A national agency for vocational training equips welding workshops in its technical colleges, and public repair depots draw on the same framework tender. It needs a floor-mounted six-axis arc welding robot arm that carries its own wire feeder, wire spool and water-cooled torch.

Trainees will knock the torch against fixtures. That must stop the arm, and the torch must come back to its place. The workshops close between terms, so the arm must still know its position after weeks without power. Wire, torches and tools are bought by separate open tenders, so those connections follow standards. Servicing is done on site with hand tools. The air carries grinding dust, and spatter and spray reach the wrist.

The controller, its servo drivers and the welding source are supplied separately. The maker is a general machine builder with its own machining shop. It has no stamping presses or dies, and two fitters with a hoist assemble each arm.

| Need | Target or limit |
|---|---|
| Volume | 400 a year |
| Payload at the tool flange | 10 kg |
| Reach, floor axis to wrist centre | 1,500 mm |
| Repeatability | ±0.1 mm |
| Axis speed | three main axes 130°/s, three wrist axes 220°/s, or more |
| Swing about the floor axis | 290° or more |
| Mass with feeder, full spool and torch, without outside cables | 170 kg or less |
| Supply from the controller | 220 V three-phase, 5 kW |
| Protection | IP50, wrist IP54 |
| Welding current | 350 A at 40% duty |
| Position kept without power | 12 weeks |
| Wire spools | ISO 544, S200 to S300 |
| Torch connection | Euro |
| Tool flange | ISO 9409-1-40-4-M6 |
| Floor fixing | four M16 on a 280 mm square |

# The design

**What the load asks of each axis**

I start with the reach. The second axis stands 140 mm ahead of the floor axis and the lower arm is 534 mm long. From the elbow the wrist centre is 825 mm out and 95 mm up, which is 830 mm. J3 rises only 75°, which leaves the elbow 8.4° short of straight, so together that makes 1,501 mm. An arm of 530 mm would stop at 1,497 mm.

The worst case for J2 is everything stretched out level. With estimated weights I count 10 kg at 1.47 m, the wrist's 2.5 kg at 1.4 m, the forearm's 8 kg at 1.0 m, the elbow and its drives at 21 kg and 0.55 m, the feeder's 7 kg at 0.6 m and the lower arm's 10 kg at 0.27 m. That is about 45 kg m, or 440 N m. A 1.8 kW motor gives 5.73 N m at 3,000 rpm, and through a 121:1 cycloidal reducer at 0.8 efficiency that becomes 550 N m. J2 therefore needs no balancing spring.

This sum also places the spool. On the elbow, beside the feeder, the wire would have the shortest way. But a full 15 kg S300 spool there adds 15 × 9.81 × 0.53 = 78 N m, and J2 would stand at 518 of its 550 N m before it accelerates anything. So the spool rides on the turret, and a loose conduit takes the wire up to the feeder.

J3 holds about 153 N m beyond the elbow (10 kg at 0.94 m, 2.5 kg at 0.87 m, 8 kg at 0.5 m). A 1 kW motor through 81:1 gives 206 N m. J1 carries no weight, only inertia. I estimate 60 kg m² at full stretch, so its 900 N m peak reaches 163°/s in about 0.2 s.

For the wrist I could put all three motors at the elbow and run nested shafts down the forearm. But the J5 and J6 motors weigh only 0.8 and 0.64 kg, and out at the wrist they cost J3 about 11 N m, 5% of its rating. Nested shafts would also fill the bore that I want for cables. So the 150 W J5 motor lies across the forearm behind the fork and drives by belt, and the 100 W J6 motor sits inside the wrist body and drives directly. J4 has 200 W through a belt and a hollow strain-wave unit. Rated torques of J4, J5 and J6 are 32, 21 and 11 N m.

J5 sets how far out the payload may sit. Less 1.2 N m for the wrist itself, 19.8 N m carries 98 N at 0.20 m, so the load's centre may lie about 85 mm beyond the flange. J6 allows it 110 mm off the tool axis, but J5's 0.20 m counts in every direction from its axis, so a load that far off centre may lie only about 50 mm beyond the flange.

**A way through for the cables**

J1 could have its motor on its axis, like J2 and J3. Then six motors' cables would have to pass outside the joint and follow its whole swing. I offset the motor by 85.5 mm instead. Its 26-tooth pinion drives an 88-tooth wheel on a hollow 32.54:1 reducer, 110:1 in all, and the harness rises through a fixed tube of 37 mm bore. A coil of 890 mm in the base takes up the twist, and also lets the rear panel come out with the encoder board and backup cells attached.

From the turret the harness loops below J2, runs up inside the lower arm and enters the elbow. The J5 and J6 leads then pass a 22 mm bore through J4. They plug in under the elbow cover, so the forearm comes off as a unit.

The welding supply and the service hoses stay outside, tied to mounts on the links, and the torch cable hangs free between feeder and torch. For heating, 350 A at 40% duty equals 350 × √0.4 = 221 A continuous. The 70 mm² supply cable carries that at 3.2 A/mm². The torch cable has three 16 mm² conductors at 4.6 A/mm², laid along the water hoses. An acetal board under the feeder and a phenolic disc behind the torch keep this current out of the arm.

**Links**

The lower arm stands to one side, and both its reducers bolt to its inner face, so the forearm comes back to the centre plane. A forked arm would need a second bearing at each joint and two hubs bored in line. The price is a tilting load, which the reducers' own main bearings take. Twelve M10 hold the arm to J2: at 27 kN each, friction 0.12 and 50 mm radius they carry 1,940 N m against a 1,500 N m peak. Six at J3 carry 700 N m against 612. That is only 1.3 and 1.1 times torques that reverse, so both joints need dowel pins sized for the peaks and for the jolt of a stop at full speed, and the reducers must come with holes for them. The screws' heads would press 255 MPa into the A356, above its yield, so they need hardened washers too.

Turret, lower arm, elbow, forearm and wrist body are hollow. Sand casting with cores makes them at 400 a year without dies; welding them up would mean many seams and then the same machining. They are A356-T6. In iron the lower arm alone would gain about 17 kg, more than the 11 kg left under the mass limit with a full S300 spool. The base doesn't move, so it is grey iron. Cast faces have draft, and machined ones mostly carry 2.5 mm of stock. Both J5 seats in the forearm are bored in one set-up, because the wrist turns between them.

Brackets, panels and the feeder's case are laser-cut sheet, bent where needed. Round pieces are turned. Motors, reducers, bearings, belts, seals, wire drive, torch and its sprung shock sensor are bought.

**Folding and stopping**

J1, J2 and the raised end of J3 stop on polyurethane buffers just beyond their ranges. The folded end of J3 is different: the forearm then clears the J2 barrel by only 2 to 4 mm, by layout, which leaves no stroke for a buffer. A steel peg on the arm meets a milled notch in the elbow 0.1° beyond the range. At 105 mm radius the drive's peak puts 612 / 0.105 = 5.8 kN on it. Both castings are unmachined where they pass, so the fitters check that gap on every arm.

**Assembly and service**

The J1 reducer joins the turret first, then both go on the base. J2, lower arm, elbow and the finished forearm follow, then harness, covers, torch, feeder and spool. Gauge pins set the zeros of J1 to J3, and a stepped key those of J4 to J6. Grease plugs are reached from outside, except J3's filling plug, which lies under the barrel's cap. The two backup cells can be changed one at a time.

**Check against the brief**

- Payload 10 kg: met on static torque at every axis, with the load's centre within 0.20 m of the wrist centre and 110 mm of the tool axis.
- Reach: met by 1 mm. With J3 fully raised the wrist centre is 1,361 mm from J2, and 140 + 1,361 = 1,501 mm.
- Repeatability: to be tested. Both J1 gears are cut 0.08 mm thin, and 0.16 / 66 / 32.54 × 1,500 gives 0.11 mm of play at full reach when J1 reverses. That is over half of the 0.2 mm band, so all axes' lost motion has to be added up before release.
- Speed: met. The slowest main axis is J2 at 148°/s, the slowest wrist axis J4 at 250°/s.
- Swing: met, 330°, of which J1's new stops may take up to 40°.
- Mass: not shown. I estimate 152 kg with an 8 kg spool and 159 kg with a 15 kg S300; the new stops and pins must be added, and the arm weighed.
- Supply: 220 V met. The motors' ratings add up to 5.05 kW, so all six can't work at full rating together; the controller must cap their sum, and the draw in real cycles is to be tested.
- IP50 and IP54: to be tested. Wrist and fork covers have gaskets, but the rear panel, base cover, post lid, gland plate, elbow cover and barrel cap close metal to metal and need gaskets or sealant.
- Welding current: conductors sized as above, heating to be tested.
- Position for 12 weeks: not shown. Two 4 Ah cells over 2,016 h allow 4 mA, or 0.66 mA per encoder. The wiring counts on 1 mA each, which would last only 8 weeks, so thriftier encoders or more cells are needed.
- Torch knocks: the sensor yields 5° and opens the stop circuit; its return to place is to be tested. Those 5° are 35 mm at the nozzle; from what speed the arm stops within that is to be worked out.
- Spools, Euro socket, tool flange and floor fixing: met, with a 50.3 mm hub that clamps widths of 55 to 103 mm, an M33×2 socket, four M6 on a 40 mm circle and four 18 mm holes on a 280 mm square. An S300 spool clears the conduit's post by 7.6 mm.
- Hand tools: screws take hex keys and nuts take spanners; access on the finished arm is to be tried.
- Volume: no special dies are needed, but 400 a year isn't shown until the machining and fitting hours are added up.

Some weak spots stay open. The stops take a slow overrun, not a stop from full speed, and J4 to J6 have none. On J1 to J3 that can't stay, as a runaway could reach a trainee: their stops must catch the loaded arm at full speed. Stroke and strength are to be worked out, and with them the jolt that sizes the pins at J2 and J3. J3 must fold less to make room for a buffer, but still rise its full 75°, or the reach is lost. Near either end of J6's ±360° the outside cables wrap round the wrist and bend too tightly for long life or steady wire feed, so welding paths should stay away from there. J6's range must be cut to what the cables bear, and the harm an overrun of J4 to J6 does to their leads worked out.

The model below doesn't have the new stops, the pins and the washers yet. Until it does, the castings of the base, turret, lower arm and elbow can't be released.

design.py (build123d, millimetres) builds the pieces and their assembly, and ends with product, the parts list, where each made piece names the folder of its shop programs. Its other words: bodies: what moves as one, the first standing still; joins: how the copies of a body hold; joints: a tree, each at 0 in the pose drawn; couples: gears, screws, belts and cables; cables: drawn only; order: each copy with the way it comes from, and how far; show: about six seconds of the product at work; stands: false if it is held, hung or bolted down; mounted: what a wall, door or bench holds; carries: the load of its use; yearly: how many are made in a year; spec: the ratings, loads, sizes and flows of such a product; turn: leaves its place by turning; drives: what moves each axis; tools: tool points with their payload; unit: two parts of one bought reducer or screw; harnesses: wires and cables with their ends, holds and runs, cut to length. Part 1 of 6:

FILE: design.py
"""Six-axis arc welding robot: 10 kg, 1500 mm reach, with wire feeder, spool and MIG torch."""
import math
from functools import cache
from typing import NamedTuple

from build123d import *


# ---------------------------------------------------------------- features
PITCH = {3: 0.5, 4: 0.7, 5: 0.8, 6: 1, 8: 1.25, 10: 1.5, 16: 2}
CLEARANCE = {3: 3.4, 4: 4.5, 5: 5.5, 6: 6.6, 8: 9, 10: 11}
CAP_HEAD = {3: (5.5, 2.5), 4: (7, 3), 5: (8.5, 4), 6: (10, 5), 8: (13, 6), 10: (16, 8), 16: (24, 14)}  # ISO 4762: head, key
BUTTON_HEAD = {3: (5.7, 2), 4: (7.6, 2.5), 5: (9.5, 3), 6: (10.5, 4), 8: (14, 5)}  # ISO 7380: head, key
CLINCH = {4: (7.9, 5.4), 5: (8.7, 6.4)}  # self-clinching nuts: body, shank
SEAL_WASHER = (10, 6.2, 1)  # DIN 7603, under M6 heads that hold grease in
STOCK = 2.5  # on cast faces that are machined
DRAFT = 1.5
SWELL = [(0, 0), (0.2, 0.02), (0.4, 0.055), (0.6, 0.115), (0.76, 0.22), (0.88, 0.39), (0.96, 0.64), (1, 1)]  # share of the half width, and of the way from parting to flat
LEAD = 0.5  # lead-in chamfer of seats and spigots
PLAY, WIDE_PLAY = 0.04, 0.12  # comes off the diameter of a spigot; of a large one in a casting
FLOAT = 0.5  # end play of a bearing that doesn't locate its shaft
# The encoders are zeroed with a gauge pin through two holes (J1 to J3), or a stepped key in two slots (J4 to J6); J5's slots line up with the wrist straight, all others as parked.
ZERO_PIN, ZERO_SLOT = 6, (5, 12)
PIN = (4, 10)  # ISO 2338 dowels of the wrist and the torch holder
CUT = Mode.SUBTRACT


def up(z, x=0, y=0):
    return Plane((x, y, z), (1, 0, 0), (0, 0, 1))


def down(z, x=0, y=0):
    return Plane((x, y, z), (1, 0, 0), (0, 0, -1))


def near(y, x=0, z=0):
    return Plane((x, y, z), (1, 0, 0), (0, -1, 0))


def far(y, x=0, z=0):
    return Plane((x, y, z), (1, 0, 0), (0, 1, 0))


def front(x, y=0, z=0):
    return Plane((x, y, z), (0, 1, 0), (1, 0, 0))


def rear(x, y=0, z=0):
    return Plane((x, y, z), (0, -1, 0), (-1, 0, 0))


def flipped(at, z=0):
    return Plane(at.origin + at.z_dir * z, at.x_dir, -at.z_dir)


def polar(r, angle):
    return r * math.cos(math.radians(angle)), r * math.sin(math.radians(angle))


def circle_of(pcd, count, first=0):
    return [polar(pcd / 2, first + 360 * k / count) for k in range(count)]


def in_groups(pcd, groups, each, first, step):
    return [polar(pcd / 2, first + 360 * k / groups + step * (i - (each - 1) / 2)) for k in range(groups) for i in range(each)]


def corners(w, h, x=0, y=0):
    return [(x + a * w / 2, y + b * h / 2) for a, b in ((1, 1), (-1, 1), (-1, -1), (1, -1))]


def oblong(w, h, r=0, x=0, y=0):
    return [(*p, r) for p in corners(w, h, x, y)]


def hexagon(flats):
    return circle_of(flats / math.cos(math.pi / 6), 6)


def outline(points, at=Plane.XY):
    """A sketch through corners (x, y) or (x, y, radius)."""
    with BuildSketch(at) as sketch:
        ring = list(points)
        if sum(a[0] * b[1] - b[0] * a[1] for a, b in zip(ring, ring[1:] + ring[:1])) < 0:
            ring.reverse()
        with BuildLine():
            turns = []
            for before, here, after in zip(ring[-1:] + ring[:-1], ring, ring[1:] + ring[:1]):
                p, r = Vector(here[:2]), sum(here[2:])
                a, b = (Vector(before[:2]) - p).normalized(), (Vector(after[:2]) - p).normalized()
                half = math.radians(a.get_angle(b)) / 2
                turns.append((p + a * r / math.tan(half), p + (a + b).normalized() * (r / math.sin(half) - r), p + b * r / math.tan(half)) if r else (p,))
            edges = []
            for turn, following in zip(turns, turns[1:] + turns[:1]):
                edges += [Edge.make_three_point_arc(*turn)] if len(turn) == 3 else []
                edges += [Edge.make_line(turn[-1], following[0])] if (turn[-1] - following[0]).length > 1e-6 else []
            add(edges)
        make_face()
    return sketch.sketch


def turned(profile, at=Plane.XY, mode=Mode.ADD):
    """Revolves a profile of (radius, z) about the plane's normal."""
    revolve(outline(profile, Plane(at.origin, at.x_dir, -at.y_dir)), Axis(at.origin, at.z_dir), mode=mode)


def tube(d, bore, z0, z1, at=Plane.XY, mode=Mode.ADD):
    turned([(bore / 2, z0), (d / 2, z0), (d / 2, z1), (bore / 2, z1)], at, mode)


def prism(points, z0, z1, at=Plane.XY, mode=Mode.ADD):
    extrude(outline(points, at.offset(z0)), z1 - z0, dir=at.z_dir, mode=mode)


def rods(spots, d, z0, z1, at=Plane.XY, mode=Mode.ADD):
    with Locations(*[at.location * Pos(x, y, (z0 + z1) / 2) for x, y in spots]):
        Cylinder(d / 2, abs(z1 - z0), mode=mode)


def boss(points, at, height, edge=0, draft=DRAFT, mode=Mode.ADD):
    """A drafted extrusion with its top edge rounded."""
    with BuildPart() as lump:
        extrude(outline(points), height, dir=(0, 0, 1), taper=draft)
        if edge:
            fillet(lump.faces().sort_by(Axis.Z)[-1].edges(), edge)
    add(at.location * lump.part, mode=mode)


def both_ways(points, half, edge=0, mode=Mode.ADD):
    """A boss to each side of the parting plane y = 0, from an outline in x and z."""
    with BuildPart() as lump:
        boss(points, near(0), half, edge)
        mirror(about=Plane.XZ)
    add(lump.part, mode=mode)


def pebble(parting, flat, half, mode=Mode.ADD):
    """A rounded body to each side of the parting y = 0: its outline in x and z draws in, along the curve SWELL, to that of its flat side."""
    with BuildPart() as lump:
        loft([outline([[a + share * (b - a) for a, b in zip(p, q)] for p, q in zip(parting, flat)], near(-half * y)) for y, share in SWELL])
        mirror(about=Plane.XZ)
    add(lump.part, mode=mode)


def gable(at, reach, length):
    """Drafts a face that stands square to the parting y = 0: cuts it back to both sides of a ridge on the plane."""
    drop = reach * math.tan(math.radians(1.1))
    prism([(0, 0), (reach, -drop), (reach, 5), (-reach, 5), (-reach, -drop)], -length, length, Plane(at.origin, (0, 1, 0), Vector(0, 1, 0).cross(at.z_dir)), CUT)


class Bore(NamedTuple):
    """A round seat or facing: its floor is the plane, the cutter comes from height above it."""
    name: str
    at: Plane
    d: float
    height: float
    cored: float = 0  # diameter that is open already
    mouth: float = 0  # height of the chamfered mouth of a seat that fits
    bored: bool = False  # finished with the boring head

    def cut(self):
        r = self.d / 2
        wall = [(r, self.mouth - LEAD), (r + LEAD + 0.1, self.mouth + 0.1), (0, self.mouth + 0.1)] if self.mouth else [(r, self.height), (0, self.height)]
        turned([(0, 0), (r, 0), *wall], self.at, CUT)


class Spigot(NamedTuple):
    """A round nose, milled out of the metal within the diameter outer: its shoulder is the plane."""
    name: str
    at: Plane
    d: float
    outer: float
    height: float

    def cut(self):
        tube(self.outer, self.d, 0, self.height, self.at, CUT)


class Pocket(NamedTuple):
    """A facing or pocket inside an outline: its floor is the plane."""
    name: str
    at: Plane
    points: list
    height: float
    cored: bool = False  # its middle is open already

    def cut(self):
        prism(self.points, 0, self.height, self.at, CUT)


class Holes(NamedTuple):
    """Holes drilled down from the plane; tapped to the depth thread, or reamed."""
    name: str
    at: Plane
    spots: list
    d: float
    depth: float
    thread: float = 0
    reamed: bool = False
    point: float = 140

    @property
    def drill(self):
        return {8: 6.8}.get(self.d, self.d - PITCH[self.d]) if self.thread else self.d

    def cut(self):
        r, core = self.d / 2, self.drill / 2
        step = [(r, -self.thread), (core, -self.thread)] if self.thread else []
        with BuildPart() as hole:
            turned([(0, 0.5), (r, 0.5), *step, (core, -self.depth), (0, -self.depth - core / math.tan(math.radians(self.point / 2)))])
        with Locations(*[self.at.location * Pos(x, y) for x, y in self.spots]):
            add(hole.part, mode=CUT)


class Sinks(NamedTuple):
    """Flat-bottomed counterbores: their floor is the plane."""
    name: str
    at: Plane
    spots: list
    d: float
    height: float

    def cut(self):
        rods(self.spots, self.d, 0, self.height, self.at, CUT)


class Screws(NamedTuple):
    """A group of screws: their heads bear on the plane, and they pass grip before their thread."""
    name: str
    at: Plane
    spots: list
    m: int
    length: float
    grip: float
    standard: str = "ISO4762"

    def seen_from(self, frame):
        return self._replace(at=Plane(frame.inverse() * self.at.location))

    def clear(self, depth=None):
        return Holes(self.name, self.at, self.spots, CLEARANCE[self.m], (depth or self.grip) + 0.5)

    def clear_from_behind(self):
        return Holes(self.name, flipped(self.at, -self.grip), [(x, -y) for x, y in self.spots], CLEARANCE[self.m], self.grip + STOCK)

    def tapped(self, through=0):
        thread = math.ceil(max(self.length - self.grip, through) + 2 * PITCH[self.m])
        return Holes(self.name, self.seat, self.spots, self.m, thread + math.ceil(2 * PITCH[self.m]), thread)

    def sunk(self, height, d=None):
        return Sinks(self.name, self.at, self.spots, d or CAP_HEAD[self.m][0] + 1, height)

    @property
    def seat(self):
        return self.at.offset(-self.grip)

    def drill(self, d, z0, z1):
        rods(self.spots, d, -z1, -z0, self.at, CUT)

    def thread_holes(self):
        """The plain tapped holes of a bought unit."""
        self.drill(self.m, self.grip, self.length + 2 * PITCH[self.m])

    def threads(self):
        point = lambda x, y, z: list(self.at.from_local_coords((x, y, -z)))
        return [{"male": False, "d": self.m, "pitch": PITCH[self.m], "from": point(x, y, self.grip), "to": point(x, y, self.length + 2 * PITCH[self.m])} for x, y in self.spots]

    def placed(self, frame=Location()):
        return [frame * self.at.location * Pos(x, y) * make_screw(self.standard, self.m, self.length) for x, y in self.spots]

    @property
    def copies(self):
        return [f"{self.name}-{k + 1}" for k in range(len(self.spots))]


def grease_plug(name, seat, *spots):
    return Screws(name, seat.offset(SEAL_WASHER[2]), list(spots), 6, 10, SEAL_WASHER[2], "ISO7380")


def zero_pin(at, spot, depth):
    return Holes("zero pin", at, [spot], ZERO_PIN, depth, reamed=True)


def zero_slot(at, x, y, height, across=False):
    return Pocket("zero slot", at, oblong(*ZERO_SLOT[::1 if across else -1], 2, x, y), height)


def machine(cuts):
    for feature in cuts:
        feature.cut()


class Panel(NamedTuple):
    """One flat of a sheet piece. A flange hangs on the edge start to end of its parent, which lies to the right of that edge; its own y runs away from the bend, and a positive angle folds it up."""
    points: list
    holes: list = []  # (x, y, diameter)
    windows: list = []  # outlines
    parent: int = 0
    start: tuple = None
    end: tuple = None
    angle: float = 90


class Sheet(NamedTuple):
    thickness: float
    panels: list
    drilled: list = []  # Holes, made after cutting and bending
    inner: float = 0  # radius of its bends, if not one thickness

    @property
    def radius(self):
        return self.inner or self.thickness

    def hinge(self, panel):
        return Pos(*panel.start) * Rot(0, 0, math.degrees(math.atan2(panel.end[1] - panel.start[1], panel.end[0] - panel.start[0])))

    def build(self):
        places = []
        with BuildPart() as piece:
            for panel in self.panels:
                place = Location()
                if panel.start:
                    root, width = places[panel.parent] * self.hinge(panel), math.dist(panel.start, panel.end)
                    section = outline([(0, 0), (width, 0), (width, self.thickness), (0, self.thickness)], Plane(root * Plane.XZ.location))
                    centre = self.thickness + self.radius if panel.angle > 0 else -self.radius
                    revolve(section, Axis(*(tuple(v) for v in ((root * Pos(0, 0, centre)).position, Plane(root).x_dir * panel.angle))), abs(panel.angle))
                    place = root * Pos(0, 0, centre) * Rot(panel.angle, 0, 0) * Pos(0, 0, -centre)
                places.append(place)
                extrude(place * self.blank(panel), self.thickness, dir=Plane(place).z_dir)
            machine(self.drilled)
        return piece.part

    @staticmethod
    def blank(panel):
        rim, windows = outline(panel.points), [outline(w) for w in panel.windows]
        with BuildSketch() as flat:
            add(rim)
            for window in windows:
                add(window, mode=CUT)
            for x, y, d in panel.holes:
                with Locations((x, y)):
                    Circle(d / 2, mode=CUT)
        return flat.sketch


class Turned(NamedTuple):
    """Steps of (diameter, z where it ends) from z = 0, outside and inside; every outer corner has a lead-in chamfer."""
    outside: list
    inside: list
    cuts: list = []

    @staticmethod
    def side(steps, way):
        points, start = [], 0
        for k, (d, end) in enumerate(steps):
            for z, along, n in ((start, 1, k - 1), (end, -1, k + 1)):
                stands = not 0 <= n < len(steps) or way * (d - steps[n][0]) > 3 * LEAD
                c = min(LEAD, round((end - start) / 4, 1))
                points += [(d / 2 - way * c, z), (d / 2, z + along * c)][::along] if stands and d and c > 0.2 else [(d / 2, z)]
            start = end
        return points

    def build(self):
        with BuildPart() as piece:
            turned(self.side(self.outside, 1) + self.side(self.inside, -1)[::-1])
            machine(self.cuts)
        return piece.part


def sized(spots, d):
    return [(x, y, d) for x, y in spots]


# ---------------------------------------------------------------- axes and pose
J2_X, J2_Z = 140, 400
ARM_LENGTH = 534  # J2 to J3
J4_RISE = 95  # J3 to the forearm's axis
J5_X = 825  # above J3 to the wrist centre
FLANGE_X = 115  # wrist centre to the tool face
LEAN, TILT = 33, 50
J2_RANGE, J3_RANGE = [LEAN - 70, LEAN + 95], [-75 - LEAN, 85 - LEAN]
J3_X, J3_Z = J2_X + polar(ARM_LENGTH, 90 + LEAN)[0], J2_Z + polar(ARM_LENGTH, 90 + LEAN)[1]
ARM = Pos(J2_X, 0, J2_Z) * Rot(0, -90 - LEAN, 0)  # x toward J3, z to the rear
ELBOW = Pos(J3_X, 0, J3_Z)
FORE = ELBOW * Pos(0, 0, J4_RISE)
WRIST = FORE * Pos(J5_X, 0, 0) * Rot(0, TILT, 0)  # x toward the flange


# ---------------------------------------------------------------- bought drives
class Servo(NamedTuple):
    """AC servo motor with brake and encoder: flange face on z = 0, shaft toward +z, leads on the +x side (SERVO_40L: on the -x side)."""
    frame: float
    pilot: float
    pilot_height: float
    pcd: float
    m: int
    flange: float
    length: float
    shaft: float
    shaft_length: float
    end_screw: int
    keyed: bool
    watts: int
    grams: int
    stator: tuple = (0.8, 0.5)  # outside and bore, as shares of the frame
    seal: tuple = ()  # lip seal in its pilot: shaft, outside, width

    @property
    def room(self):
        return round(self.stator[0] * self.frame)

    @property
    def bore(self):
        return round(self.stator[1] * self.frame)

    def at(self, share):
        return -round(self.length * share)

    def screws(self, name, face, length):
        return Screws(name, flipped(face, -self.flange), circle_of(self.pcd, 4, 45), self.m, length, self.flange)


SERVO_110 = Servo(110, 95, 5, 130, 8, 12, 205, 19, 55, 6, True, 1800, 8600)
SERVO_80 = Servo(80, 70, 3, 90, 6, 8, 156, 19, 35, 6, True, 1000, 4400, (0.9, 0.6))  # ten poles on a wide rotor, as it runs shut in the barrel
SERVO_60 = Servo(60, 50, 3, 70, 5, 6, 98, 14, 30, 5, False, 200, 1400)
SERVO_40 = Servo(40, 30, 2.5, 46, 4, 5, 96, 8, 25, 3, False, 100, 640, seal=(8, 18, 5))  # its shaft stands in the J6 unit's grease
SERVO_40L = SERVO_40._replace(length=112, watts=150, grams=800, seal=())
MOTOR_SOCKETS, SOCKET_BLOCK = [(-9, 10.4, 7.4), (9, 14.4, 5)], 10  # Micro-Fit 2x3 and JST PH 6 on the J4 motor: y, width, height
LEAD_OUTLET, LEAD_SIDES = (8, 3), {SERVO_40: front(0, 0, -60), SERVO_40L: rear(0, 0, -85)}  # grommet of a wrist motor's flying leads: across, high; where it stands
KEY_WIDTH, KEY_RISE, KEY_LENGTH, KEYWAY_RISE = 6, 2.5, 22, 2.8  # DIN 6885 on a 19 shaft
KEYWAY_RELIEF = (25.5, 4)  # diameter and width of the groove that a blind keyway ends in
FLAT = 0.5  # depth of the flat on the small shafts


class Cycloidal(NamedTuple):
    """RV reducer: the carrier's face on z = 0, the motor toward +z."""
    hub: float
    body: float
    flange: float
    flange_from: float
    flange_to: float
    length: float
    bore: float
    case_pcd: float
    case_m: int
    cranks: list
    crank: float
    spur: float
    spur_z: float
    posts: list
    post: float
    lead: float = 0  # the case's spigot stands so far beyond the carrier
    drain: list = []  # grease ways through the carrier's face


RV_J1 = Cycloidal(140, 166, 200, 25, 55, 62, 44, 184, 8, circle_of(96, 3, 60), 16, 39, 63, circle_of(92, 3), 30, 5, [(14, 59)])
RV_J2 = Cycloidal(128, 153, 183, 42, 62, 70, 36, 168, 8, circle_of(64, 2), 16, 45, 2, circle_of(80, 2, 90), 30)
RV_J3 = Cycloidal(94, 113, 133, 36, 54, 62, 32, 123, 5, circle_of(51, 2), 10, 32, 2, circle_of(62, 2, 90), 20)
RV_FLANGE = 14  # thickness of the carrier's rear plate
RV_DISC = 7  # thickness of a cycloidal disc
SPUR_WIDTH, SUN = 7, 18
O_RING, O_RING_GROOVE, O_RING_Z = 2, (2.7, 1.6), 3.6  # cord; width and depth of its groove; place on the case's spigot
RV_CASE_FROM, RV_SEAL = 5, 8  # the case ends so far short of the carrier's face; width of the lip seal in its mouth
LIP_GRIP = 0.7  # the free lip of a reducer's or motor's own seal lies so far inside its shaft
INPUT_SHANK = 30  # seal land of the J2 and J3 input gears
# strain wave units: output face on z = 0, input toward +z
SW17_HUB, SW17_BODY, SW17_FLANGE, SW17_SEAT, SW17_LENGTH, SW17_PCD, SW17_HUB_PCD, SW17_SHAFT_END = 38, 63, 79, 20, 28, 71, 23, 18
SW17_PINS = circle_of(27, 2)
SW25_HUB, SW25_FLANGE, SW25_PILOT, SW25_SHAFT, SW25_BORE = 85, 110, 74, 38, 29
SW25_HEADS, SW25_SEAT, SW25_COVER, SW25_LENGTH = 13, 38, 52, 74

# HTD 3M belts, 6 wide
BELT_PITCH, BELT_WIDTH, BELT_BACK, BELT_LINE = 3, 6, 1.2, 0.38
GROOVE, GROOVE_DEPTH, PULLEY_WIDTH, PULLEY_RIM = 2, 1.2, 8, 2
J4_TEETH, J4_BELT = (46, 65), 300
J5_TEETH, J5_BELT = (48, 64), 435


def pulley_radius(teeth):
    return round(teeth * BELT_PITCH / (2 * math.pi) - BELT_LINE, 2)


def belt_centres(teeth, length):
    free, step = length - sum(teeth) * BELT_PITCH / 2, (teeth[1] - teeth[0]) * BELT_PITCH / math.pi
    return round((free + math.sqrt(free ** 2 - 2 * step ** 2)) / 4, 1)


J4_CENTRES, J5_CENTRES = belt_centres(J4_TEETH, J4_BELT), belt_centres(J5_TEETH, J5_BELT)

# ---------------------------------------------------------------- base and J1
FOOT_PITCH, FOOT_RADIUS, FOOT_HEIGHT, FOOT_HOLE, SOLE = 280, 28, 26, 18, 16
BELL = [(10, 139, 30), (22, 127, 40), (40, 115, 58), (64, 106, 72), (91, 99, 82), (117, 95, 88), (140.5, 93, 91)]  # z, half width, corner radius
BELL_ROOM = [(-STOCK, 112, 50), (14, 106, 52), (36, 95, 56), (62, 87, 62), (90, 81, 68), (114.5, 77, 72)]
BASE_TOP, J1_FACE, BASE_CEILING, BASE_BORE = 138, 135, 117, 70
BOX_REAR, BOX_WIDTH, BOX_HEIGHT, BOX_WALL = -212, 190, 120, 9
POST, POST_TOP = [(-192, 53, 8), (-192, -53, 8), (-124, -6.5, 6), (-124, 6.5, 6)], 180  # the J1 stop
LID = [(-197, 56, 8), (-197, -56, 8), *POST[2:]]
J1_ZERO = (-131, 0)
PANEL_T, BRACKET_T = 3, 4
SOCKET_Z, SOCKET_LENGTH = (40, 76), (96, 81)  # 16A and 10A bulkhead housings: motors, encoders
PANEL = rear(BOX_REAR, 0, BOX_HEIGHT / 2)
PANEL_SCREWS = Screws("Panel screw", PANEL.offset(PANEL_T), corners(168, 100), 6, 12, PANEL_T, "ISO7380")
SOCKET_SCREWS = Screws("Socket screw", rear(BOX_REAR - PANEL_T - 4), [p for z, n in zip(SOCKET_Z, SOCKET_LENGTH) for p in corners(n - 10, 17.5, 0, z)], 3, 8, 4)
BRACKET_Y, BRACKET_SCREW_Y, BRACKET_HEIGHT, BRACKET_LEG = 80, 63, 68, 112
BRACKET_SCREWS = Screws("Bracket screw", PANEL.offset(PANEL_T), corners(2 * BRACKET_SCREW_Y, 50), 4, 8, PANEL_T, "ISO7380")
EARTH_SCREW = Screws("Earth screw", PANEL.offset(PANEL_T), [(0, -44)], 5, 14, PANEL_T, "ISO7380")  # the panel is bare round it
EARTH_NUT, EARTH_RING = (8, 4.7), 0.8  # ISO 4032 M5; the ring terminal lies between two nuts
BASE_EARTH = Screws("Base earth screw", down(BASE_CEILING - EARTH_RING), [(-52, 0)], 5, 10, EARTH_RING, "ISO7380")  # on a bare face
BASE_DRAIN = grease_plug("Base drain plug", far(91.5, RV_J1.drain[0][0], 126), (0, 0))  # J1's grease leaves here, below the reducer
BOARD_SIZE, BOARD_HOLES, BOARD_T, BOARD_SPACER, BOARD_X = (68, 60), corners(60, 52), 1.6, 6, BOX_REAR + 52
BOARD = near(BRACKET_Y - BRACKET_T - BOARD_SPACER, BOARD_X, BOX_HEIGHT / 2)
BOARD_SCREWS = Screws("Board screw", BOARD.offset(BOARD_T), BOARD_HOLES, 3, 12, BOARD_T + BOARD_SPACER)
CELLS = far(BRACKET_T - BRACKET_Y, BOARD_X, BOX_HEIGHT / 2)
CELL_D, CELL_LENGTH, CELL_PITCH, CLIP_T = 18.5, 50, 23, 2  # ER18505
CLIP_SCREWS = Screws("Cell clip screw", CELLS.offset(CLIP_T), BOARD_HOLES, 3, 6, CLIP_T)
BASE_COVER, BASE_COVER_T, BASE_RECESS = (236, 258, 54), 2, 5.5  # closes the base below, and carries the harness's coil
BASE_COVER_SCREWS = Screws("Base cover screw", down(BASE_RECESS - BASE_COVER_T), corners(110, 240), 5, 10, BASE_COVER_T, "ISO7380")
LID_T = 5
LID_SCREWS = Screws("Post lid screw", up(POST_TOP + LID_T), [(-182, 34), (-182, -34), (-143, 0)], 5, 12, LID_T, "ISO7380")
RATING_PLATE = (70, 52, 0.8)
RATING_PLACE = Pos(-154, -BOX_WIDTH / 2, -STOCK) * Rot(-1, 0, 0) * near(0, 0, 70).location
RIVET, RIVET_SPOTS = (2, 5, 3.8), corners(63, 45)  # ISO 8746: shank, length, head; the ridges that grip in a drilled H11 hole are left off

GEAR_MODULE, PINION_TEETH, WHEEL_TEETH, BACKLASH = 1.5, 26, 88, 0.08
J1_MOTOR_ANGLE = 112.5
J1_MOTOR_X, J1_MOTOR_Y = polar(GEAR_MODULE * (PINION_TEETH + WHEEL_TEETH) / 2, J1_MOTOR_ANGLE)
TURRET_FACE, TURRET_TOP, TURRET_CEILING, MOTOR_DECK, DECK = J1_FACE + RV_J1.flange_to, 258, 241, 300, 118
WHEEL_Z, WHEEL_WIDTH, WHEEL_BORE = 222, 12, 56
PINION_Z, PINION_WIDTH, PINION_LENGTH, PINION_SHANK, PINION_NECK = 220, 16, 53, 45, 34
J1_TUBE_D, J1_TUBE_BORE, J1_TUBE_LENGTH = 42, 37, 124
LINER_D, LINER_TOP, LINER_LENGTH = 46, 259, 24  # turns with the turret, and keeps the harness off the tube's rim
BEARING_6810, BEARING_6805, BEARING_688 = (50, 65, 7), (25, 37, 7), (8, 16, 5)
FLANGE_688, SPACER_688 = (18, 1.1), (10, 8.1, 1.5)
TUBE_SEAL, PINION_SEAL, INPUT_SEAL = (J1_TUBE_D, 55, 7), (PINION_SHANK, 62, 8), (INPUT_SHANK, 42, 7)
PINION_SEAL_Z = 260
J1_UNIT = up(J1_FACE)
J1_MOTOR = Plane((J1_MOTOR_X, J1_MOTOR_Y, MOTOR_DECK), (-1, 0, 0), (0, 0, -1))
J1_HUB_SCREWS = Screws("J1 hub screw", down(BASE_CEILING), in_groups(112, 3, 3, 0, 20), 10, 35, J1_FACE - BASE_CEILING)
J1_CASE_SCREWS = Screws("J1 case screw", down(J1_FACE + RV_J1.flange_from), circle_of(RV_J1.case_pcd, 16, 11.25), 8, 45, 30)
J1_TUBE_SCREWS = Screws("J1 tube screw", down(J1_FACE - 4), circle_of(54, 4, 45), 4, 12, 4)
WHEEL_SCREWS = Screws("Wheel screw", up(WHEEL_Z + WHEEL_WIDTH), circle_of(70, 6), 5, 20, WHEEL_WIDTH)
J1_MOTOR_SCREWS = SERVO_110.screws("J1 motor screw", J1_MOTOR, 25)
PINION_SCREW = Screws("Pinion screw", J1_MOTOR.offset(SERVO_110.shaft_length + 18), [(0, 0)], 6, 30, 18)
STOP_RADIUS, STOP_SLEEVE = 135, (36, 22)
J1_STOP_SCREW = Screws("J1 stop screw", down(TURRET_FACE - STOP_SLEEVE[1], STOP_RADIUS), [(0, 0)], 16, 45, STOP_SLEEVE[1])
PLUGS, PLUG_D, PLUG_REACH, PLUG_DROP = [(32, -74), (6, -128)], 26, 42, 36  # angled plugs of the large motors, y and z: power, encoder
SOCKET_CAPS, PLUG_THREAD, PLUG_STUB = [(-32, -51), (-32, -103)], 23, 12

# ---------------------------------------------------------------- turret and J2
ARM_SEAT, ARM_INSIDE, ARM_FLOOR, ARM_OUTSIDE = -66, -63, -95, -150  # y of the carriers' faces and of the lower arm's
WALL_Y, J2_MOTOR_Y, J2_BARREL, J2_RIM = -24, 50, 92, 105  # the folded forearm passes in front of the barrel, so the rim stands only behind and below
RIM_FROM, RIM_TO = 116, 292
J2_ZERO = (111, 150)  # radius and angle


def round_j2(r, angle, *corner):
    x, z = polar(r, angle)
    return (J2_X + x, J2_Z + z, *corner)


TURRET_WALL = [(-92, 246), (34, 464, 14), round_j2(J2_RIM + 1, RIM_FROM - 3, 3), round_j2(80, RIM_FROM - 3), round_j2(80, 312), round_j2(135, 307, 4), round_j2(136, 288, 6), (138, 272, 30), (96, 236)]
# Behind the wall a closed box joins the J2 barrel to the turret's body, and houses the harness
NECK_BOX, NECK_BOX_Y = [(27, 250), (27, 384, 10), (75, 430), (178, 330), (176, 286, 10), (136, 274, 30), (96, 240)], 48
NECK_ROOM, NECK_WALL = [(37, 266, 6), (100, 266, 8), (126, 296, 6), (70, 322, 20), (37, 356, 4)], 10
CABLE_HOOD, CABLE_HOOD_Y, CABLE_ROOM, CABLE_ROOM_Y = [(-44, 250), (-44, 320, 12), (40, 320), (40, 250)], 22.5, oblong(68, 44, 10, 0, 288), 16
GROMMET, GROMMET_BORE = (14, 18, 2), 11  # hole, flange, its thickness
GROMMETS = [rear(CABLE_HOOD[0][0], 9.5, 294), far(NECK_BOX_Y, 68, 290)]  # to the J1 and J2 motors
J2_UNIT = far(ARM_SEAT, J2_X, J2_Z)
J2_MOTOR = Plane((J2_X, J2_MOTOR_Y, J2_Z), (0, 0, -1), (0, -1, 0))
J2_CASE_SCREWS = Screws("J2 case screw", flipped(J2_UNIT, RV_J2.flange_from), circle_of(RV_J2.case_pcd, 16, 11.25), 8, 35, 20)
J2_MOTOR_SCREWS = SERVO_110.screws("J2 motor screw", J2_MOTOR, 25)
J2_GEAR_SCREW = Screws("J2 gear screw", near(ARM_SEAT + 8, J2_X, J2_Z), [(0, 0)], 6, 65, 53)
J2_SEAL_Y = 34
GLAND_PLATE, GLAND_PLATE_T, GLAND_THREAD, GLAND_BORE, GLAND_LENGTH = (104, 54), 3, 32, 22, 32
TURRET_GLAND = near(WALL_Y + 2, 0, 289)
GLAND_PLATE_SCREWS = Screws("Gland plate screw", TURRET_GLAND.offset(GLAND_PLATE_T), corners(90, 32, 0, 4), 5, 12, GLAND_PLATE_T, "ISO7380")
PEG, PEG_SEAT, PEG_RADIUS = (28, 25), 4, 112
BUFFER, BUFFER_Y, BUFFER_GRIP = (32, 18, 28), -31, 5  # the screw's head lies deeper than the pegs reach
BUFFERS = [near(BUFFER_Y, 26, 384), Plane(near(BUFFER_Y, *round_j2(PEG_RADIUS + 1, 300)).location * Rot(0, 0, 300))]  # rear, forward; the peg comes from +y
BUFFER_SCREWS = Screws("Buffer screw", near(BUFFER_Y - BUFFER_GRIP), [(at.origin.X, at.origin.Z) for at in BUFFERS], 5, 16, BUFFER_GRIP)
TURRET_PLUGS = grease_plug("Turret grease plug", near(-97, 30, 226), (0, 0))
TURRET_TOOLING = Holes("tooling hole", down(TURRET_FACE), [(82, -78), (97, -78)], 6.6, 22)
J2_PLUGS = grease_plug("J2 grease plug", far(J2_MOTOR_Y, J2_X, J2_Z), (62, 0))

# ---------------------------------------------------------------- lower arm
ARM_PARTING = -75
ARM_LAYERS = [[(-63, 71, 61, 49), (-65, 73.5, 63.5, 53.5), (-69, 75.3, 65.3, 56.7), (-75, 76, 66, 58)],
              [(-75, 76, 66, 58), (-92, 75.4, 65.5, 57.3), (-109, 74.6, 64.9, 56), (-124, 73.6, 64.3, 53), (-136, 72.5, 63.6, 48), (-145, 71, 62.6, 41), (-150, 68.5, 60.5, 33)]]  # y, radius at J2, at J3, half waist
ARM_ROOM = [(40, -139, -100, 26, 14), (80, -140, -98, 33, 18), (115, -141, -88, 44, 22), (150, -141, -74, 50, 26), (200, -141, -72, 49, 26), (265, -141, -72, 47, 26),
            (330, -141, -72, 46, 26), (394, -141, -73, 46, 26), (429, -141, -84, 42, 22), (462, -140, -98, 32, 18), (499, -139, -100, 24, 14)]  # x, y from, y to, half width, corner
ARM_DISH = (62, 53)  # radii of the recesses over J2 and J3
J2_HUB_SCREWS = Screws("J2 hub screw", near(ARM_FLOOR), in_groups(100, 2, 6, 90, 22), 10, 45, ARM_SEAT - ARM_FLOOR)
J3_HUB_SCREWS = Screws("J3 hub screw", near(ARM_FLOOR, ARM_LENGTH), in_groups(72, 2, 3, 90, 34), 10, 45, ARM_SEAT - ARM_FLOOR)
ARM_DRAINS = grease_plug("Arm drain plug", near(ARM_FLOOR), RV_J2.cranks[1], (ARM_LENGTH + RV_J3.cranks[0][0], 0))  # J2 and J3 are filled from their motors' side
ARM_EARTH = Screws("Arm earth screw", near(ARM_FLOOR - EARTH_RING), [(-4, 26)], 5, 10, EARTH_RING, "ISO7380")  # on a bare face
PEG_ANGLES = (14.5, -41.5)  # off the arm's axis: for the rear and the forward buffer
PEG_AT = far(ARM_INSIDE - PEG_SEAT)
J3_STOP_RADIUS, J3_SLEEVE = 105, (36, 32)
J3_BUFFER_ANGLE, J3_PEG_ANGLE = -19.5, 17.5  # off the arm's axis: a buffer meets the elbow's back with the forearm raised, and a steel peg a notch in its belly with it folded
J3_ZERO = (76, 19.5)  # radius, and angle off the arm's axis


def round_j3(r, angle):
    x, z = polar(r, 180 + angle)
    return ARM_LENGTH + x, z


J3_PEG_SPOT = round_j3(J3_STOP_RADIUS, -J3_PEG_ANGLE)
PEG_SCREWS = Screws("Peg screw", PEG_AT.offset(14), [*(polar(PEG_RADIUS, -angle) for angle in PEG_ANGLES), J3_PEG_SPOT], 10, 30, 14)
J3_STOP_SCREWS = Screws("J3 stop screw", far(ARM_INSIDE - 2 + J3_SLEEVE[1]), [round_j3(J3_STOP_RADIUS, -J3_BUFFER_ANGLE)], 16, 55, J3_SLEEVE[1])
ARM_PLUGS = Screws("Tooling hole plug", near(ARM_OUTSIDE), [round_j3(*J3_ZERO), (66, 38)], 8, 8, 0, "ISO7380")  # the upper hole also takes J3's zero pin

# ---------------------------------------------------------------- elbow, J3 and J4
BARREL, BARREL_MOUTH, BARREL_END, BARREL_ROOM = 80, -60, 170, 64
ELBOW_HALF, ELBOW_WALL, NOSE, NOSE_END, ELBOW_PADS = 58, 6, 62, 172, 206
ELBOW_SIDE = [(-70, -32, 20), (-135, 130, 20), (-50, 203, 20), (102, 203, 60), (160, 142, 16), (160, 52, 16), (50, -8, 20)]
ELBOW_FLAT = [(-50, -24, 12), (-116, 124, 12), (-44, 166, 12), (80, 166, 44), (136, 110, 10), (136, 80, 10), (42, 10, 12)]
ELBOW_ROOM = [(-64, -30, 14), (-128, 129, 14), (-48, 197.5, 14), (99, 197.5, 54), (120, 175.5, 12), (120, 37, 12), (48, -2, 14)]
ELBOW_ROOM_FLAT = [(-48, -23, 8), (-114, 124, 8), (-44, 165, 8), (79, 165, 36), (112, 132, 8), (112, 64, 8), (42, 12, 8)]
MOUTH_STEP = (5, 9)  # the barrel steps down toward the lower arm: depth, length
STOP_NOTCH, STOP_NOTCH_Y = 34, -40  # diameter, and y of its floor: cast under the belly for the arm's peg, then milled
STOP_NOTCH_DEPTH = STOP_NOTCH_Y - BARREL_MOUTH
J3_OVERRUN = 0.1  # degrees beyond the range, at which the peg stops the folded forearm short of the J2 barrel
J3_FOLD = LEAN - 90 + J3_PEG_ANGLE + J3_RANGE[1] + J3_OVERRUN
STOP_NOTCH_AT = Plane(near(STOP_NOTCH_Y).location * Rot(0, 0, J3_FOLD) * Pos(J3_STOP_RADIUS, (PEG[0] - WIDE_PLAY - STOP_NOTCH) / 2))
SEAM_X, SEAM_Z = 14, 166
SEAM = Plane((SEAM_X, 0, SEAM_Z), (1, 0, 1), (-1, 0, 1))  # the sloping face under the cover
# The cover is a tray with a narrower dome on it. Layers: height, rear end, half width, rear corner, front corner; their front ends lie level under the feeder plate.
COVER_TRAY = [(-STOCK, -164, 57.4, 22, 46), (12, -163, 56.5, 22, 46), (18, -161.6, 55.1, 21, 44), (22.3, -158, 51.7, 19, 42), (24, -153, 47, 16, 40)]
COVER_DOME = [(14, -157, 47, 22, 38), (28, -155.5, 45.8, 22, 38), (41, -151.5, 44, 23, 36), (52, -143, 40.5, 24, 32), (60, -129, 34.5, 24, 27), (64.5, -108, 25, 20, 20), (66.5, -80, 12, 10, 10)]
COVER_TOP, COVER_FRONT, COVER_WALL, COVER_POCKET, COVER_EAR = 51.5, 30, 4.5, 16, 15  # x plus height of the level top; x to which it is cast
COVER_SCREWS = Screws("Elbow cover screw", SEAM.offset(8), [(x, side * y) for x, y in ((-46, 54), (-153, 46)) for side in (1, -1)], 5, 16, 8)
J3_UNIT = far(ARM_SEAT)
J3_SEAT, J3_RING, J3_MOTOR_Y, J3_SPIGOT, J3_ADAPTER_D = 2, 24, 24, 112, 137
J3_MOTOR = Plane((0, J3_MOTOR_Y, 0), (0, 0, 1), (0, -1, 0))
J3_CASE_SCREWS = Screws("J3 case screw", flipped(J3_UNIT, RV_J3.flange_from), circle_of(RV_J3.case_pcd, 16, 11.25), RV_J3.case_m, 40, 32)
J3_MOTOR_SCREWS = SERVO_80.screws("J3 motor screw", J3_MOTOR, 20)
J3_GEAR_SCREW = Screws("J3 gear screw", near(ARM_SEAT + 8), [(0, 0)], 6, 60, 47)
J3_PLUG = grease_plug("J3 grease plug", far(J3_MOTOR_Y), (0, 46))
CAP_HEIGHT, CAP_EAR = 16, (72, 22, 6)  # an ear on the cap takes cable ties
CAP_SCREWS = Screws("Barrel cap screw", far(BARREL_END + 6), circle_of(135, 4, 45), 4, 14, 6)
J4_FACE, COLLAR, COLLAR_FROM, COLLAR_TO, COLLAR_WEB = 176, 116, 173, 216, 10
J4_UNIT = rear(J4_FACE, 0, J4_RISE)
J4_LUGS, J4_PLATE_T, J4_BELT_X = 86, 5, 92
J4_MOTOR = Plane((J4_LUGS - J4_PLATE_T, 0, J4_RISE + J4_CENTRES), (0, 0, -1), (1, 0, 0))
J4_CASE_SCREWS = Screws("J4 case screw", flipped(J4_UNIT, SW25_HEADS), circle_of(101, 12, 15), 5, 35, SW25_SEAT - SW25_HEADS)
J4_HUB_SCREWS = Screws("J4 hub screw", front(J4_FACE + COLLAR_WEB), circle_of(72, 8, 22.5), 5, 20, COLLAR_WEB)
J4_TUBE_D, J4_TUBE_BORE, J4_TUBE_END = 27, 22, 86
J4_TUBE_SCREWS = Screws("J4 tube screw", front(J4_FACE + COLLAR_WEB + 4), circle_of(39, 3), 3, 12, 4)
J4_MOTOR_SCREWS = SERVO_60.screws("J4 motor screw", J4_MOTOR, 12)
J4_PLATE_SCREWS = Screws("J4 plate screw", rear(J4_LUGS - J4_PLATE_T, 0, J4_RISE + J4_CENTRES), corners(74, 22), 6, 16, J4_PLATE_T)
ELBOW_GLAND, GLAND_RING = near(-64, 58, 120), 64
GLAND_RING_SCREWS = Screws("Gland ring screw", ELBOW_GLAND.offset(GLAND_PLATE_T), circle_of(54, 4), 4, 10, GLAND_PLATE_T, "ISO7380")
NOSE_PLUGS = grease_plug("Nose plug", near(-60, 0, J4_RISE), (130, -4))  # blanks a port that the grease-packed J4 unit doesn't need
NOSE_SCREW = grease_plug("Nose screw", near(-61, 0, J4_RISE), (147, -6))._replace(length=6)

# ---------------------------------------------------------------- forearm and wrist
FOREARM_ROWS = [(230, 55, 55, 54), (285, 49.5, 49.5, 47), (340, 45.5, 46, 42), (395, 43.5, 44.3, 38), (450, 42.5, 43.2, 36), (505, 42.8, 42.6, 35), (560, 45.5, 43, 31), (615, 53, 44.2, 19), (670, 56, 44.6, 11)]  # x, half width, half height, corner
FOREARM_WALL, ROOT_FLANGE = 7, 22
ROOT_GROOVE_FLOOR, ROOT_GROOVE_WIDTH, ROOT_GROOVE_LENGTH, CAST_GROOVE = 45.5, 17, 110, [(43.5, 15.5), (62, 14.5), (52.5, 40), (35, 30)]  # room for the root screws
FLUTE = [(256, 53.5, 6), (325, 41.5, 10), (415, 37.5, 10), (505, 37.5, 8), (585, 45, 6), (640, 55.5, 4)]  # x, y of its bottom, half height 3 above that
FORK_HALF, FORK_GAP, FORK_THROAT = 60, 33, J5_X - 72
FORK_COVER = [(43, 43, 43), (-164, 43, 30), (-164, -43, 30), (43, -43, 43)]  # about J5
FORK_COVER_HEIGHT, FORK_COVER_WALL = 20, 3.5
FORK_COVER_RELIEF = (81, 4)  # diameter and depth, milled into the cast wall round the J5 unit's cap and screws
GASKET_T, GASKET_GAP = 1, 0.85  # free and squeezed
FORK_SPOTS = [(x, z) for x in (-134, -80, -30) for z in (37.5, -37.5)]
ROOT_SCREWS = Screws("Forearm screw", front(COLLAR_TO + ROOT_FLANGE), circle_of(102, 6, 30), 6, 35, ROOT_FLANGE)
NEAR_COVER_SCREWS = Screws("Wire cover screw", near(-FORK_HALF - GASKET_GAP - 9, J5_X), FORK_SPOTS, 3, 16, 9 + GASKET_GAP)
FAR_COVER_SCREWS = Screws("Belt cover screw", far(FORK_HALF + GASKET_GAP + 9, J5_X), FORK_SPOTS, 3, 16, 9 + GASKET_GAP)
WRIST_HALF, WRIST_ROOM = 31, 22
WRIST_SIDE = [(-45, 33, 24), (-45, -33, 24), (50, -43, 12), (50, 43, 12)]
WRIST_FACE, WRIST_NOSE = 30, 66  # the shoulder and the nose that carry the J6 motor's adapter
LEAD_GROOVE = (11, 26.5)  # width, and y of its floor: the J6 motor's leads lie in it as the motor slides in
ADAPTER_D, ADAPTER_FLATS, ADAPTER_WINDOW = 84, 64, (60, 48, 10)  # its flats pass between the fork's cheeks up to this x; end, width and corner of the window in each
J5_FACE, J5_PLATE_Y, J5_PLATE_T, J5_BELT_Y, J5_CAP_T = 30, 50, 4, 66, 3
J5_MOTOR_X = J5_X - J5_CENTRES
J5_UNIT = far(J5_FACE, J5_X)
J5_MOTOR = far(J5_PLATE_Y, J5_MOTOR_X)
J5_CASE_SCREWS = Screws("J5 case screw", J5_UNIT.offset(SW17_LENGTH + J5_CAP_T), circle_of(SW17_PCD, 6), 4, 20, SW17_LENGTH - SW17_SEAT + J5_CAP_T, "ISO7380")  # low heads, as the belt passes over them
J5_HUB_SCREWS = Screws("J5 hub screw", near(J5_FACE - 4), circle_of(SW17_HUB_PCD, 6, 30), 4, 10, 4)
J5_SHAFT_SCREW = Screws("J5 shaft screw", flipped(J5_UNIT, SW17_SHAFT_END - 2), [(0, 0)], 3, 8, 2)
J5_MOTOR_SCREWS = SERVO_40L.screws("J5 motor screw", J5_MOTOR, 10)
J5_PLATE_SCREWS = Screws("J5 plate screw", J5_MOTOR.offset(J5_PLATE_T), corners(30, 54, 5), 4, 12, J5_PLATE_T)
TRUNNION_Y, TRUNNION_PILOT, TRUNNION_FLANGE, TRUNNION_BORE = -46, 40, 60, 19
TRUNNION_SCREWS = Screws("Trunnion screw", near(TRUNNION_Y - 4, J5_X), circle_of(50, 4, 45), 4, 12, 4)
J6_FACE = 103
J6_UNIT = rear(J6_FACE)
J6_MOTOR = Plane((J6_FACE - SW17_SHAFT_END - SERVO_40.shaft_length, 0, 0), (0, -1, 0), (1, 0, 0))
WRIST_GASKET_T, WRIST_GASKET_GAP, WRIST_GASKET_BORE = 1.5, 1.2, 56  # free, squeezed between the nose's end and the adapter's floor, and centred by the motor's corners
WRIST_NOSE_END = round(J6_MOTOR.origin.X) - WRIST_GASKET_GAP
J6_ADAPTER_SCREWS = Screws("J6 adapter screw", front(WRIST_FACE + 32), in_groups(75, 2, 2, 90, 24), 4, 40, 32)
J6_CASE_SCREWS = Screws("J6 case screw", flipped(J6_UNIT, SW17_SEAT), circle_of(SW17_PCD, 6), 4, 20, SW17_LENGTH - SW17_SEAT)
J6_HUB_SCREWS = Screws("J6 hub screw", front(J6_FACE + 3), circle_of(SW17_HUB_PCD, 6, 30), 4, 10, 3)
J6_SHAFT_SCREW = Screws("J6 shaft screw", flipped(J6_UNIT, SW17_SHAFT_END - 2), [(0, 0)], 3, 8, 2)
J6_MOTOR_SCREWS = SERVO_40.screws("J6 motor screw", J6_MOTOR, 12)
TOOL_D, TOOL_PCD, TOOL_RECESS, TOOL_DOWEL = 50, 40, 25, 6  # ISO 9409-1-40-4-M6

# ---------------------------------------------------------------- torch
BUSH, BUSH_COLLAR = {5: (12, 7.5, 13.8), 6: (18, 9, 13.8)}, 3  # collar, sleeve, length: they keep the welding current off the screws
MOUNT_D, MOUNT_LENGTH, INSULATOR_T, HOLDER_T = 54, 35, 14, 14
SENSOR_BALL, SENSOR_TILT = 14, 5  # the shock sensor's head tilts about a point so far before the tool face
SENSOR_PIN, HOLDER_PINS, TORCH_KEY = polar(9.5, 135), circle_of(34, 2, 45), (14, 14, 3)  # x, y and diameter of the pin on the torch's shoulder
HOLDER_X = FLANGE_X + MOUNT_LENGTH + INSULATOR_T
TORCH_LEAN, TORCH_GRIP, CLAMP, CLAMP_LENGTH = 16, 32, 42, 36
TORCH = Pos(208, 0, 92) * Rot(0, 90 + TORCH_LEAN, 0)  # in the wrist's frame: z toward the nozzle, x toward J6
NECK_D, NECK_STRAIGHT, NECK_RADIUS, NECK_BEND, NECK_END, NOZZLE_LENGTH = 16, 245, 50, 38, 22, 70
NOZZLE = Pos(NECK_RADIUS, 0, NECK_STRAIGHT) * Rot(0, NECK_BEND, 0) * Pos(-NECK_RADIUS, 0, NECK_END)

MOUNT_SCREWS = Screws("Mount screw", front(FLANGE_X + 12), circle_of(TOOL_PCD, 4, 45), 6, 20, 12)
HOLDER_SCREWS = Screws("Holder screw", front(HOLDER_X + HOLDER_T + BUSH_COLLAR), circle_of(26, 4), 5, 40, BUSH_COLLAR + HOLDER_T + INSULATOR_T)
CLAMP_SCREWS = Screws("Clamp screw", near(-CLAMP / 2 + 6, -23), [(0, 9), (0, -9)], 5, 35, CLAMP / 2 - 5)

# ---------------------------------------------------------------- feeder and spool
FEEDER_PLATE_T, FEEDER_POST, FEEDER_BOARD_T = 6, (22, 15), 12
FEEDER_X, FEEDER_Z = 41, ELBOW_PADS + FEEDER_PLATE_T + FEEDER_POST[1] + FEEDER_BOARD_T
FEEDER = ELBOW * Pos(FEEDER_X, 0, FEEDER_Z)
FEEDER_LENGTH, FEEDER_WIDTH, FEEDER_HEIGHT, FEEDER_BEVEL, CHASSIS_T, HOOD_T = 204, 168, 188, 30, 2, 1.5
FEEDER_FEET = [(x, side * y) for x, y in ((38, 62), (-86, 34)) for side in (1, -1)]
WIRE_Z = 68  # height of the wire's line in the feeder
FEEDER_PLATE_SCREWS = Screws("Feeder plate screw", up(ELBOW_PADS + FEEDER_PLATE_T), corners(34, 70, 56), 6, 16, FEEDER_PLATE_T)
FEEDER_SCREWS = Screws("Feeder screw", up(CHASSIS_T + BUSH_COLLAR), FEEDER_FEET, 6, 40, BUSH_COLLAR + CHASSIS_T + FEEDER_BOARD_T + FEEDER_POST[1])
HOOD_SPOTS = [(x, z) for x in (-90, 90) for z in (48, 140)]
NEAR_HOOD_SCREWS = Screws("Near hood screw", near(-FEEDER_WIDTH / 2 - HOOD_T), HOOD_SPOTS, 4, 6, HOOD_T, "ISO7380")
FAR_HOOD_SCREWS = Screws("Far hood screw", far(FEEDER_WIDTH / 2 + HOOD_T), [(x, -z) for x, z in HOOD_SPOTS], 4, 6, HOOD_T, "ISO7380")
ROOF_SCREWS = Screws("Roof screw", up(FEEDER_HEIGHT), corners(180, 76), 4, 6, HOOD_T, "ISO7380")
EDGE_SCREWS = Screws("Board edge screw", near(-FEEDER_WIDTH / 2 - 2, 0, -FEEDER_BOARD_T / 2), [(-86, 0), (-20, 0)], 4, 8, 0, "ISO7380")
# The rolls face a door in the far side, which drops open on its hinge
DOOR_Y, DOOR_WINDOW, DOOR, DOOR_OPENS = FEEDER_WIDTH / 2 + HOOD_T, (140, 33, 141), (152, 30.5, 147), 90  # width, z from, z to
HINGE_LENGTH, HINGE_T, HINGE_Y, HINGE_Z, LATCH_Z, LATCH_THREAD = 100, 2, 90, 27, 126, 16
HINGE_SCREWS = Screws("Hinge screw", far(DOOR_Y + HINGE_T, 0, 15), [(-38, 0), (38, 0)], 4, 6, HINGE_T, "ISO7380")
DOOR_SCREWS = HINGE_SCREWS._replace(name="Door screw", at=far(DOOR_Y + HOOD_T + HINGE_T, 0, 39))
DRIVE_SCREWS = Screws("Wire drive screw", up(CHASSIS_T + 6), corners(112, 30, 0, -14), 5, 10, 6)
FRONT_SCREWS = Screws("Feeder front screw", up(2 * CHASSIS_T), [(FEEDER_LENGTH / 2 - 14, y) for y in (-66, 66)], 4, 6, CHASSIS_T, "ISO7380")
ROLL_D, ROLL_X, FEED_PINION, FEED_MOTOR_Z = 30, 24, 17, 96
ROLLS = [(x, WIRE_Z + side * (ROLL_D / 2 + 0.25)) for side in (-1, 1) for x in (-ROLL_X, ROLL_X)]
# fittings through the feeder's walls: y, z, thread
CONTROL_PORT, CURRENT_PORT, GAS_PORT, WIRE_PORT = (-52, 142, 24), (-52, 92, 20), (-50, 48, 12), (0, WIRE_Z, 12)
TORCH_PORT, WATER_PORTS = (0, WIRE_Z, 30), [(-56, 70, 12), (-56, 42, 12)]
WATER_INLETS = [(-26, 24, 12), (44, 126, 12)]
SUPPLY_HOSE, SMALL_HOSE, BARB_GRIP = (12, 8), (6, 4), 0.5  # outside and bore; a barb is so much larger than its hose's bore
BAR, BAR_X, BAR_Y, STUD = (30, 3), 80, -77, 12  # the bus bar's section, its outer faces, and the studs that it is clamped on
TONGUE, LUG_T, LUG_NUT = (20, 6, 44), 3, (13, 6.8)  # width, thickness, reach of the current terminal; the cable's lug; ISO 4032 M8
CURRENT_BOLT = Screws("Current bolt", down(CURRENT_PORT[1] - TONGUE[1] / 2, -FEEDER_LENGTH / 2 - 33, CURRENT_PORT[0]), [(0, 0)], 8, 25, 0)
SPOOL_X, SPOOL_Z, SPOOL_Y, SPOOL_D, SPOOL_WIDTH, SPOOL_BORE = -104, 431, 252, 220, 78, 52
# The hub takes ISO 544 spools, S200 (200 x 55) to S300 (300 x 103): bore 50.5, drive hole 10 at 44.5 from the centre.
HUB_D, HUB_THREAD, HUB_CLAMPS, DRIVE_PIN = 50.3, 50, (55, 103), (44.5, 9, 12)
SPOOL_SPACER, SPACER_SPIGOT = (22, 64), (14, 6)  # sets the arm outside the swing of the elbow's barrel
SPOOL_ARM_Y, SPOOL_ARM_T, SPOOL_ARM_TIP, LINK_T = J1_MOTOR_Y + DECK / 2 + SPOOL_SPACER[1], 8, (-238, 636), 6
SPOOL = far(SPOOL_ARM_Y + SPOOL_ARM_T, SPOOL_X, SPOOL_Z)
SPOOL_SEAT = round(SPOOL_Y - SPOOL_ARM_Y - SPOOL_ARM_T)
SPOOL_ARM_SCREWS = Screws("Spool arm screw", far(SPOOL_ARM_Y + SPOOL_ARM_T, 0, 288), [(-46, 0), (-22, 0), (2, 0)], 8, 90, SPOOL_ARM_T + SPOOL_SPACER[1] + SPACER_SPIGOT[1])
SPINDLE_SCREWS = Screws("Spindle screw", flipped(SPOOL, -SPOOL_ARM_T), circle_of(46, 6), 5, 16, SPOOL_ARM_T)
LINK_SCREW = Screws("Link screw", near(SPOOL_ARM_Y - LINK_T, *SPOOL_ARM_TIP), [(0, 0)], 8, 14, LINK_T, "ISO7380")
CONDUIT_D, CONDUIT_POST_SPOT = 7, (16, 314)
CONDUIT_POST_AT = far(SPOOL_ARM_Y + SPOOL_ARM_T, *CONDUIT_POST_SPOT).rotated((0, 15, 0))  # x is the wire's way
CONDUIT_POST_SCREW = Screws("Conduit post screw", flipped(CONDUIT_POST_AT, -SPOOL_ARM_T), [(0, 0)], 8, 20, SPOOL_ARM_T, "ISO7380")

# ---------------------------------------------------------------- saddles for cable ties: the cable runs along each plane's x
SADDLE, HEAVY_SADDLE, SADDLE_FLOOR = (22, 15, 9, 8, 3, 2), (40, 20, 12, 13, 8.5, 4), 3  # length, width, height, place of the bridges, their slot and thickness


def saddle(name, at):
    return Screws(name, at.offset(SADDLE_FLOOR), [(0, 0)], 5, 10, SADDLE_FLOOR, "ISO7380")


BASE_SADDLE = saddle("Base saddle screw", CELLS)._replace(spots=[(54, 18)], m=4, length=8)
SERVICE_SADDLE = saddle("Service saddle screw", far(ARM_INSIDE - 2, 285, 20).rotated((0, -60, 0)))
ELBOW_SADDLE = saddle("Elbow saddle screw", Plane((0, 3, 0), SEAM.x_dir, SEAM.z_dir).offset(BARREL - 2.5))
FORK_SADDLE = saddle("Fork saddle screw", near(TRUNNION_Y, J5_X - 62))
FOREARM_SADDLE = saddle("Forearm saddle screw", far(55, 648, 14).rotated((0, -20, 0)))
TURRET_SADDLE = saddle("Turret saddle screw", near(SPOOL_ARM_Y, -58, 338).rotated((0, -30, 0)))
PLATE_SADDLE = saddle("Plate saddle screw", down(ELBOW_PADS, 54, 74).rotated((0, 0, -12)))
ARM_SADDLES = Screws("Arm saddle screw", near(ARM_FLOOR - SADDLE_FLOOR), [(28, 0), (ARM_LENGTH - 28, 0)], 5, 10, SADDLE_FLOOR, "ISO7380")
DRESS_SADDLES = Screws("Dress saddle screw", near(ARM_OUTSIDE + 2 - SADDLE_FLOOR), [(90, 0), (ARM_LENGTH - 78, 28)], 5, 10, SADDLE_FLOOR, "ISO7380")


# ---------------------------------------------------------------- castings: the skin, the room inside it, and what is machined
@cache
def base_skin():
    with BuildPart() as skin:
        loft([outline(oblong(2 * half, 2 * half, r), up(z)) for z, half, r in BELL])
        boss(oblong(FOOT_PITCH + 10, FOOT_PITCH + 10, 20), up(-STOCK), SOLE + STOCK, 5)
        for x, y in corners(FOOT_PITCH, FOOT_PITCH):
            toe = up(-STOCK, x, y).rotated((0, 0, math.degrees(math.atan2(y, x))))
            boss([(FOOT_RADIUS, FOOT_RADIUS - 6, 27), (-76, FOOT_RADIUS + 22, 8), (-76, -FOOT_RADIUS - 22, 8), (FOOT_RADIUS, 6 - FOOT_RADIUS, 27)], toe, FOOT_HEIGHT + STOCK + 2, 4)
        boss(oblong(-BOX_REAR, BOX_WIDTH, 0, BOX_REAR / 2 - 20), up(-STOCK), BOX_HEIGHT + STOCK, 9, 1)
        prism([(BOX_REAR - STOCK - 2.5, -10), (BOX_REAR - STOCK, 130), (BOX_REAR - 40, 130), (BOX_REAR - 40, -10)], -100, 100, near(0), CUT)
        boss(POST, up(BOX_HEIGHT - 2), POST_TOP - BOX_HEIGHT + 2 + STOCK, 0, 1)
    return skin.part


@cache
def base_room():
    with BuildPart() as room:
        prism(oblong(BOX_WIDTH - 2 * BOX_WALL - 2, BOX_HEIGHT - 2 * BOX_WALL, 26), -170, 12, PANEL)
        loft([outline(oblong(2 * half, 2 * half, r), up(z)) for z, half, r in BELL_ROOM])
        tube(BASE_BORE - 2 * STOCK, 0, 100, BASE_TOP + STOCK)
    return room.part


TOOLING_HOLES = [Holes("tooling hole", down(-STOCK), corners(FOOT_PITCH - 44, FOOT_PITCH - 44), d, depth, point=118) for d, depth in ((7, FOOT_HEIGHT + 8), (16, 14))]
RIVET_HOLES = [Holes("rivet", Plane(RATING_PLACE), RIVET_SPOTS, RIVET[0], RIVET[1], point=118)]
